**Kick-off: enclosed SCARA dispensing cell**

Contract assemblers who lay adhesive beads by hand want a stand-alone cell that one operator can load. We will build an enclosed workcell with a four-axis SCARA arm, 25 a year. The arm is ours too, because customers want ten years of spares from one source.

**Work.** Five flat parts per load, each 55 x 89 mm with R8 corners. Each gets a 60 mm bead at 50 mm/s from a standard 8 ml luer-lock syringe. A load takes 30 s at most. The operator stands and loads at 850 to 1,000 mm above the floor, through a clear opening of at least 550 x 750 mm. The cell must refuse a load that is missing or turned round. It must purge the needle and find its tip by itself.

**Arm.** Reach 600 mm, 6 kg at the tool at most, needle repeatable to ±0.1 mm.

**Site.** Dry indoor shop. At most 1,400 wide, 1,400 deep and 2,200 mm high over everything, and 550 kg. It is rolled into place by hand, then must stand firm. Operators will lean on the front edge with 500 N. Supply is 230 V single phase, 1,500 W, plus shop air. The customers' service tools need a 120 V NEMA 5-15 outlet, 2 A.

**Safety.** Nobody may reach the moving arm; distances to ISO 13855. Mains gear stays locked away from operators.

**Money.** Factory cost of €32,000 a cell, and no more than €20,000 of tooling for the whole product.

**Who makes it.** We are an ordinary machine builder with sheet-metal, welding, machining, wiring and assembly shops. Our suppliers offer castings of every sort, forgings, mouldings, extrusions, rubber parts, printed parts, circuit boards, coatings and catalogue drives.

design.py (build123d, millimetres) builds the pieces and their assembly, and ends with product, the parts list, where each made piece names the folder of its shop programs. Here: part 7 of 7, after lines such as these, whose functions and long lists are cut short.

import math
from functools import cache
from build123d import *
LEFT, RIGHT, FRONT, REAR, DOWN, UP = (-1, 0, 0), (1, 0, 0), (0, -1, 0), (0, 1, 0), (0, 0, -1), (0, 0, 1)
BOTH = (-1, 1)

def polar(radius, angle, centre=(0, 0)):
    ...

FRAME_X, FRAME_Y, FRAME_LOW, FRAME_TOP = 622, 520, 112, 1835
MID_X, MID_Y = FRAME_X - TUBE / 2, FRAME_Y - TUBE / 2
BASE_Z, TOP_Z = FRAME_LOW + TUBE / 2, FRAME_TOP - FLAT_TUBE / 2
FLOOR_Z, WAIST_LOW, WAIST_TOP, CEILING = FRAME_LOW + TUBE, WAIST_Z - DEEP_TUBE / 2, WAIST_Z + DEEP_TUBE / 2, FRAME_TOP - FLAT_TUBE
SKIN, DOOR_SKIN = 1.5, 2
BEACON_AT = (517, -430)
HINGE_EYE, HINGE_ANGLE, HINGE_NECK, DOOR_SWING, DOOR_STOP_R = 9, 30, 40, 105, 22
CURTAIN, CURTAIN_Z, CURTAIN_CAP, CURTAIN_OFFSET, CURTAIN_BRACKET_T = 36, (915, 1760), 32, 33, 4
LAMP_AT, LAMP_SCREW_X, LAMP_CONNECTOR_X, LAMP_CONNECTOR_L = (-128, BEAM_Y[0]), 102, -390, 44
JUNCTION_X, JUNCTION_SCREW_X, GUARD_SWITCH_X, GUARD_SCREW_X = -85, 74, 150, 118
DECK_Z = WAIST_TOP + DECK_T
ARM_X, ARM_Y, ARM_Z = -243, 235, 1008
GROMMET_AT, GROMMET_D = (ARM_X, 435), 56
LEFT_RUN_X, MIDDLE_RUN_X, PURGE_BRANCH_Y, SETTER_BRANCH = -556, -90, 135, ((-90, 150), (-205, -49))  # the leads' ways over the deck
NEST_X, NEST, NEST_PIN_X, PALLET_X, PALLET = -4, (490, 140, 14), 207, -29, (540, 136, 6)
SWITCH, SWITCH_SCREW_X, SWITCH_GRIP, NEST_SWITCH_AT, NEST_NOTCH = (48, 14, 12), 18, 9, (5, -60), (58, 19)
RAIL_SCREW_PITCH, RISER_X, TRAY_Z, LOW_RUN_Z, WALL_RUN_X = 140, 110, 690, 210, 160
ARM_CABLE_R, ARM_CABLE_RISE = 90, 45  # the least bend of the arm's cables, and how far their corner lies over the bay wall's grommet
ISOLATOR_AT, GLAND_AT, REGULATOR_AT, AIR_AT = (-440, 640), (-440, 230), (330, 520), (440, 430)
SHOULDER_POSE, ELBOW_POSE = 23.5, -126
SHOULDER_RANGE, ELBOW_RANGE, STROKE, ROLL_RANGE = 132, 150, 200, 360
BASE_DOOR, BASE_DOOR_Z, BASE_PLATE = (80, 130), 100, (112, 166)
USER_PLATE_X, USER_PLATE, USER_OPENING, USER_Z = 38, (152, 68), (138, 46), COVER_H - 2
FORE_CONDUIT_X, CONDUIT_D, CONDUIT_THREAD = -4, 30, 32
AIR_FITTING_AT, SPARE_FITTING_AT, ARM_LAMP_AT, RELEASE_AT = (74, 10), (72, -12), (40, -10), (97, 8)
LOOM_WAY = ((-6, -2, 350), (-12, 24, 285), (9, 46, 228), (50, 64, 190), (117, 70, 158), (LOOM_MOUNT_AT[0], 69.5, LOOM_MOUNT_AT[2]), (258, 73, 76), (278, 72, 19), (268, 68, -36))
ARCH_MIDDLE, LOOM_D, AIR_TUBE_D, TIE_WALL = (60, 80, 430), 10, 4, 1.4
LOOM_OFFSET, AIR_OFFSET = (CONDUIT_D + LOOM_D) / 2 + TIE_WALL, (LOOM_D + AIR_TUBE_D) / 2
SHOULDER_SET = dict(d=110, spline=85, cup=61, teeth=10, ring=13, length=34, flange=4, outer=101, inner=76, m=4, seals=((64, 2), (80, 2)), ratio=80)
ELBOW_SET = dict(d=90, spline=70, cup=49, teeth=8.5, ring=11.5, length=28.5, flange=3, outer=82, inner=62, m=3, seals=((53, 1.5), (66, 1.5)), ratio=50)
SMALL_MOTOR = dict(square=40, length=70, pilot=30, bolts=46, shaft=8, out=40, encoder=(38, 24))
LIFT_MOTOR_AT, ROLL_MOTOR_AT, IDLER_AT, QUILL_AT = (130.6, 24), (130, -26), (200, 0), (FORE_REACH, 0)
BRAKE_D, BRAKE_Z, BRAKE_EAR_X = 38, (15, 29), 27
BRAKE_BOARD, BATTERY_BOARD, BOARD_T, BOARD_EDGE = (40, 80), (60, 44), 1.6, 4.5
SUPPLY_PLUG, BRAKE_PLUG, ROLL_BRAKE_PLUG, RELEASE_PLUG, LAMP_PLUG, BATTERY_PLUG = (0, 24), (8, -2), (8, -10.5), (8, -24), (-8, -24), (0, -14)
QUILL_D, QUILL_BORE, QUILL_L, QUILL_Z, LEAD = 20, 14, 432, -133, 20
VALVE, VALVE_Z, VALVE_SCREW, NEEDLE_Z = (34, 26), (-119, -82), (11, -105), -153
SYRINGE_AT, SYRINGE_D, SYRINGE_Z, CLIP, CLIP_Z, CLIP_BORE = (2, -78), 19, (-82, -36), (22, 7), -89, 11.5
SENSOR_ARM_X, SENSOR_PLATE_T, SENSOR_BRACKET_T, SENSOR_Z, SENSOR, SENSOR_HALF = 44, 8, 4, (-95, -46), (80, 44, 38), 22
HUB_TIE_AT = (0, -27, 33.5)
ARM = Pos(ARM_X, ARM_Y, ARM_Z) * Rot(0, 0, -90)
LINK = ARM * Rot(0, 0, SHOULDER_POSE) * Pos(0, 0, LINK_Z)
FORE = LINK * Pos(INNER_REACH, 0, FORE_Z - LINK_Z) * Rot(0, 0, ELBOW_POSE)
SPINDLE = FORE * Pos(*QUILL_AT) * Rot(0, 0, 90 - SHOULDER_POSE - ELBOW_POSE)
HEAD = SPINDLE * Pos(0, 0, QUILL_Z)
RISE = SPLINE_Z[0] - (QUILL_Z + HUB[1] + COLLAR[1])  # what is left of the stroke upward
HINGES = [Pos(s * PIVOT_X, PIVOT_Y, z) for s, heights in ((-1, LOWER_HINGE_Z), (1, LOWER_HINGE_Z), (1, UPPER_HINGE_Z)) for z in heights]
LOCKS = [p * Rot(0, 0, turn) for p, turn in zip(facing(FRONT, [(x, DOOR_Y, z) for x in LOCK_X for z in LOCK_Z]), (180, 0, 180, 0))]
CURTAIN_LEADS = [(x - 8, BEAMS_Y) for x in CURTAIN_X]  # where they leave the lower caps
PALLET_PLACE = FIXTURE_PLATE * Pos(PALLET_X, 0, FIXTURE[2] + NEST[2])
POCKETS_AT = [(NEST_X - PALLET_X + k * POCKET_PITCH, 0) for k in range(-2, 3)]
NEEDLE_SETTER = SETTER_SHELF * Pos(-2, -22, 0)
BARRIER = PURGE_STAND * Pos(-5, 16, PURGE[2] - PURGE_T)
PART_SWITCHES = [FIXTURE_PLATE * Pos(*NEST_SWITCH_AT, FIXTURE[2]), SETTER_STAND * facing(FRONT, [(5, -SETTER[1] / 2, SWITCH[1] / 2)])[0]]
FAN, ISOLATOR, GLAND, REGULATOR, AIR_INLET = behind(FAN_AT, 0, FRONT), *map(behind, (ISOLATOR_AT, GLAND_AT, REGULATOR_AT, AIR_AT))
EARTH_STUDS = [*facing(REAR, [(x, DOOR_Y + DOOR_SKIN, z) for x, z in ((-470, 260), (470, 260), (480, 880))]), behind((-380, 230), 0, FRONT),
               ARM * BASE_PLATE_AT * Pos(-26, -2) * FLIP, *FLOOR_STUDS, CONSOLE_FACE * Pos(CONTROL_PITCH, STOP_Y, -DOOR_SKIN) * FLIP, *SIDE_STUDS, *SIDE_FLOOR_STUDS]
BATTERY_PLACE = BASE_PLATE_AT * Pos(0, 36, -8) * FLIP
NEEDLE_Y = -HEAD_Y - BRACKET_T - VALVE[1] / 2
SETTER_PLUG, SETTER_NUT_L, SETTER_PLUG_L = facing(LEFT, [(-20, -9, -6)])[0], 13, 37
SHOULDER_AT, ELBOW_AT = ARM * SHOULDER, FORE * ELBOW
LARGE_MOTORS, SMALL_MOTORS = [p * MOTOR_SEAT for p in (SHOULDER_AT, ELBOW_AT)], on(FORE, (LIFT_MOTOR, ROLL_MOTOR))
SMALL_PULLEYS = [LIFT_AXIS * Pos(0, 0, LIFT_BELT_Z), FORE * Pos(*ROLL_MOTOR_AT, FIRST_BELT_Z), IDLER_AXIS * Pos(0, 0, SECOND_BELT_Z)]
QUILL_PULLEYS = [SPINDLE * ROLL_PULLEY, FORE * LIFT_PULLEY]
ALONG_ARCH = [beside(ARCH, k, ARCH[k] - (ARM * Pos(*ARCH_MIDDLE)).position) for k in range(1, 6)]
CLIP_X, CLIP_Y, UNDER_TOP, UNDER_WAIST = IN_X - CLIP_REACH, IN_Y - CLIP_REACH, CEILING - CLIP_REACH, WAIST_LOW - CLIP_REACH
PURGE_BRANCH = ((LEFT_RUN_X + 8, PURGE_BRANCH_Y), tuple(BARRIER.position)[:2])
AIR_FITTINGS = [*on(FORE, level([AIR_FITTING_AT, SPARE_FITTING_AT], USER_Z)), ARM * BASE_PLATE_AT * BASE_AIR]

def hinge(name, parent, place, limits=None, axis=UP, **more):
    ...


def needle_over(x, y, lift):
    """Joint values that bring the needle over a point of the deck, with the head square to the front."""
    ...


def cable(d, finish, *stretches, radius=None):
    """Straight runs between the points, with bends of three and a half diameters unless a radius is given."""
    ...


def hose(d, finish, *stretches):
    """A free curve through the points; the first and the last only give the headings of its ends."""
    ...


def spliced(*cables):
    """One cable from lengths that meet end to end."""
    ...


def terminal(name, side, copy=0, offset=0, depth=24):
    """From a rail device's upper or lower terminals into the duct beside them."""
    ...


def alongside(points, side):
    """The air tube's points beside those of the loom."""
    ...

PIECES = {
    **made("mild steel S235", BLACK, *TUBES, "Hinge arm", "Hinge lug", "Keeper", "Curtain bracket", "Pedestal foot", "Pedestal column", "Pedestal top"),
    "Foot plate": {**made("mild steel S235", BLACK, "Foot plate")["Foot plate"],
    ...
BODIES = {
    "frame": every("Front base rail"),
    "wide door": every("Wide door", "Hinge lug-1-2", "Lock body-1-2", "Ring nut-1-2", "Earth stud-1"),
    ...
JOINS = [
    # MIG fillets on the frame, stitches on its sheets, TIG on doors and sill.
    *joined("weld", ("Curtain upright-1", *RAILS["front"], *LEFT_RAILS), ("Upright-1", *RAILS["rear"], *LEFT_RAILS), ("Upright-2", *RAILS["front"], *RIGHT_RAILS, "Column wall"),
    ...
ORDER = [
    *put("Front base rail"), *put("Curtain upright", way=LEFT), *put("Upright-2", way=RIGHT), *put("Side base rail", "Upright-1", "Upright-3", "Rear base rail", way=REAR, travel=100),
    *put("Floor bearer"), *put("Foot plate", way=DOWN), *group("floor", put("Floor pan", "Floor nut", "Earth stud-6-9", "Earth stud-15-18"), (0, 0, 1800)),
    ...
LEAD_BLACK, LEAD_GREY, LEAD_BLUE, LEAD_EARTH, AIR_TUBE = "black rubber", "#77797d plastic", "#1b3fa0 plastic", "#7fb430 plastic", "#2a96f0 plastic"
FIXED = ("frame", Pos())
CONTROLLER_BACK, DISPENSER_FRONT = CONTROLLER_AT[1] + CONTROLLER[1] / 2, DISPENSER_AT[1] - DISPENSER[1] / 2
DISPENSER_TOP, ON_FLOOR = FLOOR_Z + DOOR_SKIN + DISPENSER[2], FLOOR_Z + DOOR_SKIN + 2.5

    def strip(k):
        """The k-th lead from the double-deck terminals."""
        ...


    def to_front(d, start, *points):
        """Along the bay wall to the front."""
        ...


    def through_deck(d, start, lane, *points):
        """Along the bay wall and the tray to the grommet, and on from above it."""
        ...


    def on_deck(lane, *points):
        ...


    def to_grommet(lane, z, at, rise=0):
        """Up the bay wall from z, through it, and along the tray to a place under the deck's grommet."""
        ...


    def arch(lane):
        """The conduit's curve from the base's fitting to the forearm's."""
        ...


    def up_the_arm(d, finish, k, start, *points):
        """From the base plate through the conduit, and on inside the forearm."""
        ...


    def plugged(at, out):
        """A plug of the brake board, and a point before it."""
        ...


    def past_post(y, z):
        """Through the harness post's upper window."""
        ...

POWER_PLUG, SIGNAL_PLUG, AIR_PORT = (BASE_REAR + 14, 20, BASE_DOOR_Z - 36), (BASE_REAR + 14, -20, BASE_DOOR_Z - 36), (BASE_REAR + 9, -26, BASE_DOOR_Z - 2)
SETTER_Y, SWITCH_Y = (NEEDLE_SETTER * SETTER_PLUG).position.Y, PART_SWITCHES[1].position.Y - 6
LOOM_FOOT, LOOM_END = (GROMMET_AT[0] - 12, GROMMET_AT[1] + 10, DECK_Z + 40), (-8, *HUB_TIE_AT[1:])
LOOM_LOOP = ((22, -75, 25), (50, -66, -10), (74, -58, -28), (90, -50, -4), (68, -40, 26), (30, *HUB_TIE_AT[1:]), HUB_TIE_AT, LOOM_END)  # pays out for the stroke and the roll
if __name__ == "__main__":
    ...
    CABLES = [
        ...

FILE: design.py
        to_front(5, terminal("Safety relay", -1, 1, depth=44), (72, -470, TRAY_Z), (72, -534, TRAY_Z), (72, -534, 765), (98, -534, 800), (121, -530, 846), (CURTAIN_LEADS[1][0], -490, 850),
                 (*CURTAIN_LEADS[1], 850), (*CURTAIN_LEADS[1], CURTAIN_Z[0] - CURTAIN_CAP)),
        through_deck(4, terminal("Safety relay", -1, 1, depth=52), (-14, -2), *on_deck(0, (CURTAIN_LEADS[0][0], GROMMET_AT[1] - 2), CURTAIN_LEADS[0]), (*CURTAIN_LEADS[0], CURTAIN_Z[0] - CURTAIN_CAP)),
        through_deck(3, strip(9), (-7, -6), *on_deck(0, (PURGE_BRANCH[0][0], GROMMET_AT[1] - 6), *PURGE_BRANCH), tuple((BARRIER * Pos(0, 0, -36)).position)),
        through_deck(3, strip(10), (0, 1), *on_deck(-5, (MIDDLE_RUN_X, GROMMET_AT[1]), *SETTER_BRANCH), *on_deck(0, (-241, -65), (-241, SETTER_Y)), (-234, SETTER_Y, 925), (-242, SETTER_Y, 962),
                     tuple((NEEDLE_SETTER * SETTER_PLUG * Pos(0, 0, SETTER_PLUG_L)).position)),
        through_deck(3, strip(11), (6, 0), *on_deck(0, (MIDDLE_RUN_X, GROMMET_AT[1]), *SETTER_BRANCH, (-194, SWITCH_Y)), *[tuple((PART_SWITCHES[1] * Pos(x, 0, 6)).position) for x in (-46, -24)]),
        through_deck(3, strip(12), (12, 0), *on_deck(5, (MIDDLE_RUN_X, GROMMET_AT[1]), *SETTER_BRANCH), *on_deck(0, (-201, -350)), *[tuple((PART_SWITCHES[0] * Pos(20, y, 5)).position) for y in (-40, -SWITCH[1] / 2)]),
        through_deck(6, strip(13), (8, 10), *on_deck(0, (CLIP_X, GROMMET_AT[1] + 10), (CLIP_X, MID_Y)), (CLIP_X, MID_Y, 1700), (545, CLIP_Y, 1750), (530, CLIP_Y, TOP_Z - 3), (60, CLIP_Y, TOP_Z - 3),
                     (20, CLIP_Y, 1740), (10, MID_Y, 1730), (JUNCTION_X + 65, MID_Y, 1730)),
        cable(4, LEAD_BLACK, (*FIXED, (JUNCTION_X + 65, MID_Y, 1775), (GUARD_SWITCH_X - 110, MID_Y, 1775))),
        cable(5, LEAD_BLACK, (*FIXED, (JUNCTION_X + 65, 485, 1750), (0, 485, 1750), (10, CLIP_Y, 1775), (40, CLIP_Y, TOP_Z + 3), (515, CLIP_Y, TOP_Z + 3), (CLIP_X, 420, UNDER_TOP),
                              (CLIP_X, BEACON_AT[1], UNDER_TOP), (*BEACON_AT, UNDER_TOP), (*BEACON_AT, FRAME_TOP + SKIN - 18))),
        cable(4, LEAD_BLACK, (*FIXED, (JUNCTION_X - 65, MID_Y, 1775), (-180, MID_Y, 1775), (-210, MID_Y, UNDER_TOP), (LAMP_CONNECTOR_X + LAMP_CONNECTOR_L / 2, MID_Y, UNDER_TOP))),
        cable(4, LEAD_BLACK, (*FIXED, (LAMP_CONNECTOR_X - LAMP_CONNECTOR_L / 2, MID_Y, UNDER_TOP), (-520, MID_Y, UNDER_TOP), (-CLIP_X, 450, UNDER_TOP), (-CLIP_X, LAMP_AT[1], UNDER_TOP),
                              (-290, LAMP_AT[1], UNDER_TOP), (-260, LAMP_AT[1], CEILING - 18), (LAMP_AT[0] - 94, LAMP_AT[1], CEILING - 18))),
        # the arm's power and signal cables, and its air
        *[cable(11, LEAD_BLACK, (*FIXED, (420 + 30 * s, CONTROLLER_BACK, 300 + 7 * s), (420 + 30 * s, 60, 300 + 7 * s), (WALL_RUN_X, 60, 300 + 7 * s), *to_grommet(6 * s + 3, 300 + 7 * s, (ARM_X + 7 * s, 422), ARM_CABLE_RISE),
                                 (ARM_X + 7 * s, 422, 880), (ARM_X + 20 * s, 430, 970), (ARM_X + 20 * s, 430, ARM_Z + BASE_DOOR_Z - 78)), radius=ARM_CABLE_R) for s in BOTH],
        cable(8, AIR_TUBE, ("frame", REGULATOR, (-22, 0, 26), (-70, 0, 26), (-70, 120, 26))),
        cable(6, AIR_TUBE, ("frame", REGULATOR, (22, 0, 26), (60, 0, 26)), ("frame", AIR_INLET, (0, -90, 68), (0, 0, 68)), (*FIXED, (AIR_AT[0], 250, AIR_AT[1]), (AIR_AT[0], 250, DISPENSER_TOP))),
        cable(4, AIR_TUBE, (*FIXED, (400, 250, DISPENSER_TOP), (400, 250, 420), *to_grommet(18, 420, (ARM_X, 454)), (ARM_X, 454, 1000)), ("frame", AIR_FITTINGS[2], (0, 0, 72), (0, 0, 12))),
        # in the base
        cable(3, LEAD_EARTH, ("frame", ARM, POWER_PLUG, (-105, 20, POWER_PLUG[2])), ("frame", EARTH_STUDS[4], (0, 0, 40), (0, 0, 16))),
        cable(5, LEAD_BLACK, ("frame", ARM, POWER_PLUG, (-100, 20, POWER_PLUG[2]), (-70, 0, 120), (-40, 0, 120))),
        cable(4, LEAD_GREY, ("frame", ARM, SIGNAL_PLUG, (-100, -20, SIGNAL_PLUG[2]), (-55, 0, 98), (-26, 0, 98))),
        cable(3, LEAD_GREY, ("frame", ARM * BATTERY_PLACE, (*BATTERY_PLUG, BOARD_T), (*BATTERY_PLUG, 22)), ("frame", ARM, (-105, -14, SIGNAL_PLUG[2] + 8), tuple(Vector(SIGNAL_PLUG) + Vector(0, 5, 8)))),
        # through the conduit
        hose(CONDUIT_D, "black plastic", *arch((0, 0))),
        up_the_arm(5, LEAD_BLACK, 0, POWER_PLUG, (-14, -4, 172), (-35, 0, 140), (-35, 0, 96)),
        up_the_arm(5, LEAD_BLACK, 1, POWER_PLUG, *past_post(15, 170), (105, LIFT_MOTOR_AT[1], 165), (105, LIFT_MOTOR_AT[1], 132)),
        up_the_arm(5, LEAD_BLACK, 2, POWER_PLUG, *past_post(-15, 164), (105, ROLL_MOTOR_AT[1], 158), (105, ROLL_MOTOR_AT[1], 88)),
        up_the_arm(4, LEAD_GREY, 3, SIGNAL_PLUG, (8, 8, 150), (8, 8, 121)),
        up_the_arm(4, LEAD_GREY, 4, SIGNAL_PLUG, *past_post(7, 163), (92, LIFT_MOTOR_AT[1], 144), (*polar(SMALL_MOTOR["encoder"][0] / 2, 180, LIFT_MOTOR_AT), 144)),
        up_the_arm(4, LEAD_GREY, 5, SIGNAL_PLUG, *past_post(-8, 170), (*ROLL_MOTOR_AT, 170), (*ROLL_MOTOR_AT, 148)),
        up_the_arm(4, LEAD_BLUE, 6, SIGNAL_PLUG, (40, 0, 168), (86, 0, 168), *plugged(SUPPLY_PLUG, 24)[::-1]),
        up_the_arm(AIR_TUBE_D, AIR_TUBE, 7, AIR_PORT, (36, AIR_FITTING_AT[1], 174), (*AIR_FITTING_AT, 174), (*AIR_FITTING_AT, USER_Z - 11)),
        # in the forearm
        cable(2.5, LEAD_BLUE, ("forearm", FORE, *plugged(BRAKE_PLUG, 16), (78, -1, 70), (78, -1, 20), (103, -1, 20), (*polar(BRAKE_D / 2, 222, LIFT_MOTOR_AT), 20))),
        cable(2.5, LEAD_BLUE, ("forearm", FORE, *plugged(ROLL_BRAKE_PLUG, 26), (*polar(BRAKE_D / 2, 140, ROLL_MOTOR_AT), 106))),
        cable(2.5, LEAD_BLUE, ("forearm", FORE, *plugged(LAMP_PLUG, 16), (78, ARM_LAMP_AT[1], 160), (*ARM_LAMP_AT, 160), (*ARM_LAMP_AT, USER_Z - 16))),
        cable(2.5, LEAD_BLUE, ("forearm", FORE, *plugged(RELEASE_PLUG, 21), (83, RELEASE_AT[1], 135), (*RELEASE_AT, 155), (*RELEASE_AT, USER_Z - 16))),
        # the loom, tied to the conduit and the cover, and the leads that leave it on the head
        spliced(cable(LOOM_D, LEAD_BLACK, (*FIXED, (330, 250, DISPENSER_TOP), (330, 250, 400), *to_grommet(-15, 400, LOOM_FOOT[:2]), LOOM_FOOT)),
                hose(LOOM_D, LEAD_BLACK, (*FIXED, (*LOOM_FOOT[:2], DECK_Z), LOOM_FOOT), ("frame", ARM, (-222, -10, 60), (-150, -8, 255)),
                     *[(body, place, (LOOM_OFFSET, 0, 0)) for body, place in zip(("frame", "frame", "inner link", "inner link", "inner link"), ALONG_ARCH)],
                     ("forearm", FORE, *LOOM_WAY),
                     ("quill", HEAD, *LOOM_LOOP, (-20, *HUB_TIE_AT[1:])))),
        hose(3, LEAD_BLACK, ("quill", HEAD, HUB_TIE_AT, LOOM_END, (-20, -40, 38), (-10, -50, 40), (0, NEEDLE_Y, 20), (0, NEEDLE_Y, 0))),
        hose(4, LEAD_BLACK, ("quill", HEAD, HUB_TIE_AT, LOOM_END, (-24, -42, 35), (-6, -56, 38), (34, -44, 38), (72, -44, 22), (88, -48, -10), (82, -42, -44), (82, -SENSOR[1] / 2, -58), (82, 0, -58))),
        hose(AIR_TUBE_D, AIR_TUBE, ("forearm", FORE, (*AIR_FITTING_AT, USER_Z), (*AIR_FITTING_AT, USER_Z + 12), (66, 18, 269), (33, 24, 297), (2, 34, 273), *alongside(LOOM_WAY, REAR)[2:]),
             ("quill", HEAD, *alongside(LOOM_LOOP, FRONT), (-24, -48, 38), (-12, -70, 36), (0, SYRINGE_AT[1], 12), (*SYRINGE_AT, SYRINGE_Z[1] + 18), (*SYRINGE_AT, SYRINGE_Z[1]))),
    ]

    DOSE = round(PALLET_PLACE.position.Z + PALLET[2] + 2 - (HEAD.position.Z + NEEDLE_Z))
    POCKETS = [tuple((PALLET_PLACE * Pos(*at)).position)[:2] for at in POCKETS_AT[1::2]]
    SHOW = [{"light": True, "seconds": 0.2}]
    for (x, y), lift, seconds in zip(POCKETS, (20, DOSE + 60), (0.75, 0.4)):
        SHOW += [{"move": needle_over(x, y + 30, lift), "seconds": 1.1}, {"move": {"lift": DOSE}, "seconds": seconds},
                 {"move": needle_over(x, y - 30, DOSE), "seconds": 0.45}, {"move": {"lift": DOSE + 60}, "seconds": 0.4}]
    SHOW += [{"move": {"lift": 20}, "seconds": 0.4}, {"move": {"inner link": 0, "forearm": 0, "roll": 0, "lift": 0}, "seconds": 1.6}]

    product = {
        "name": "Enclosed SCARA dispensing cell",
        "yearly": 25,
        "pieces": PIECES,
        "bodies": BODIES,
        "joins": JOINS,
        "joints": [
            # The arm's own ranges; in the cell the safety board's zones keep it off the walls and the beams.
            hinge("inner link", "frame", LINK, [-SHOULDER_RANGE - SHOULDER_POSE, SHOULDER_RANGE - SHOULDER_POSE]),
            hinge("forearm", "inner link", FORE, [-ELBOW_RANGE - ELBOW_POSE, ELBOW_RANGE - ELBOW_POSE]),
            hinge("roll", "forearm", SPINDLE, [-ROLL_RANGE, ROLL_RANGE]),
            {"name": "lift", "type": "slide", "on": "roll", "moves": "quill", "at": list(SPINDLE.position), "axis": list(UP), "range": [RISE - STROKE, RISE],
             "after": {name: angle for name, angle in needle_over(100, -150, 0).items() if name != "lift"}},  # as parked, the valve stands over the purge stand
            hinge("shoulder rotor", "frame", SHOULDER_AT), hinge("elbow rotor", "forearm", ELBOW_AT), hinge("screw nut", "forearm", QUILL_PULLEYS[1]),
            hinge("lift rotor", "forearm", SMALL_MOTORS[0]), hinge("idler", "forearm", SMALL_PULLEYS[2]), hinge("roll rotor", "forearm", SMALL_MOTORS[1]),
            # The sill keeps the wide door on its pins.
            hinge("wide door", "frame", HINGES[0], [0, DOOR_SWING], DOWN, holds_by="hand", after={"lower lock": 90, "upper lock": 90}),
            # Two locks keep the lower column door shut, and two magnets the upper one; once open they swing by hand.
            # A washer screwed onto its lower pin keeps each of these two on.
            hinge("lower door", "frame", HINGES[2], [0, DOOR_SWING], holds_by="hand", after={"lower column lock": 90, "upper column lock": 90}),
            hinge("upper door", "frame", HINGES[4], [0, DOOR_SWING], holds_by="hand"),
            hinge("lower lock", "wide door", LOCKS[0], [0, 90], REAR, holds_by=["Lock body-1", "Lock barrel-1"]),
            hinge("upper lock", "wide door", LOCKS[1], [0, 90], FRONT, holds_by=["Lock body-2", "Lock barrel-2"]),
            hinge("lower column lock", "lower door", LOCKS[2], [0, 90], FRONT, holds_by=["Lock body-3", "Lock barrel-3"]),
            hinge("upper column lock", "lower door", LOCKS[3], [0, 90], REAR, holds_by=["Lock body-4", "Lock barrel-4"]),
        ],
        "stops": [{"joint": "lift", "at": RISE, "between": ["Collar-1", "Spline nut-1"]}, {"joint": "lift", "at": RISE - STROKE, "between": ["Collar-2", "Stop sleeve-1"]},
                  *[{"joint": door.lower(), "at": angle, "between": between}
                    for door, shut, k in (("Wide door", "Door buffer-1", 1), ("Lower door", "Door buffer-3", 3), ("Upper door", "Door magnet-2", 5))
                    for angle, between in ((0, [f"{door}-1", shut]), (DOOR_SWING, [f"Hinge lug-{k}", f"Door stop pin-{k}"]))]],
        "couples": [
            {"follows": "shoulder rotor", "drive": "inner link", "ratio": -SHOULDER_SET["ratio"], "between": ["Shoulder wave generator-1", "Shoulder flexspline-1"], "unit": True},
            {"follows": "elbow rotor", "drive": "forearm", "ratio": ELBOW_SET["ratio"], "between": ["Elbow wave generator-1", "Elbow flexspline-1"], "unit": True},
            # The lift's motor also turns the screw nut along with the roll, so that the height stays
            {"follows": "screw nut", "drive": "lift", "ratio": -360 / LEAD, "between": ["Screw nut-1", "Quill-1"], "unit": True},
            {"follows": "lift rotor", "drive": "screw nut", "between": ["Lift pulley-1", "Quill pulley-2"], "belt": "Lift belt-1"},
            {"follows": "idler", "drive": "roll", "between": ["Idler pulley-1", "Quill pulley-1"], "belt": "Second roll belt-1"},
            {"follows": "roll rotor", "drive": "idler", "between": ["Roll pulley-1", "Idler wheel-1"], "belt": "First roll belt-1"},
        ],
        "drives": [
            {"joint": "inner link", "by": ["Large stator-1", "Large rotor-1"], "rated": 38, "peak": 114, "speed": 420, "brake": False},
            {"joint": "forearm", "by": ["Large stator-2", "Large rotor-2"], "rated": 24, "peak": 56, "speed": 660, "brake": False},
            {"joint": "lift", "by": ["Small stator-1", "Small rotor-1"], "rated": 150, "peak": 450, "speed": 1100, "brake": True, "with": "roll"},
            {"joint": "roll", "by": ["Roll stator-1", "Roll rotor-1"], "rated": 3.3, "peak": 9.8, "speed": 2000, "brake": True},
        ],
        "tools": [{"on": "Quill-1", "at": list(HEAD.position), "payload_kg": 6}],
        "cables": CABLES,
        "order": ORDER,
        "show": SHOW,
        "spec": {"grams": 460000, "volts": 230, "watts": 1500},
    }
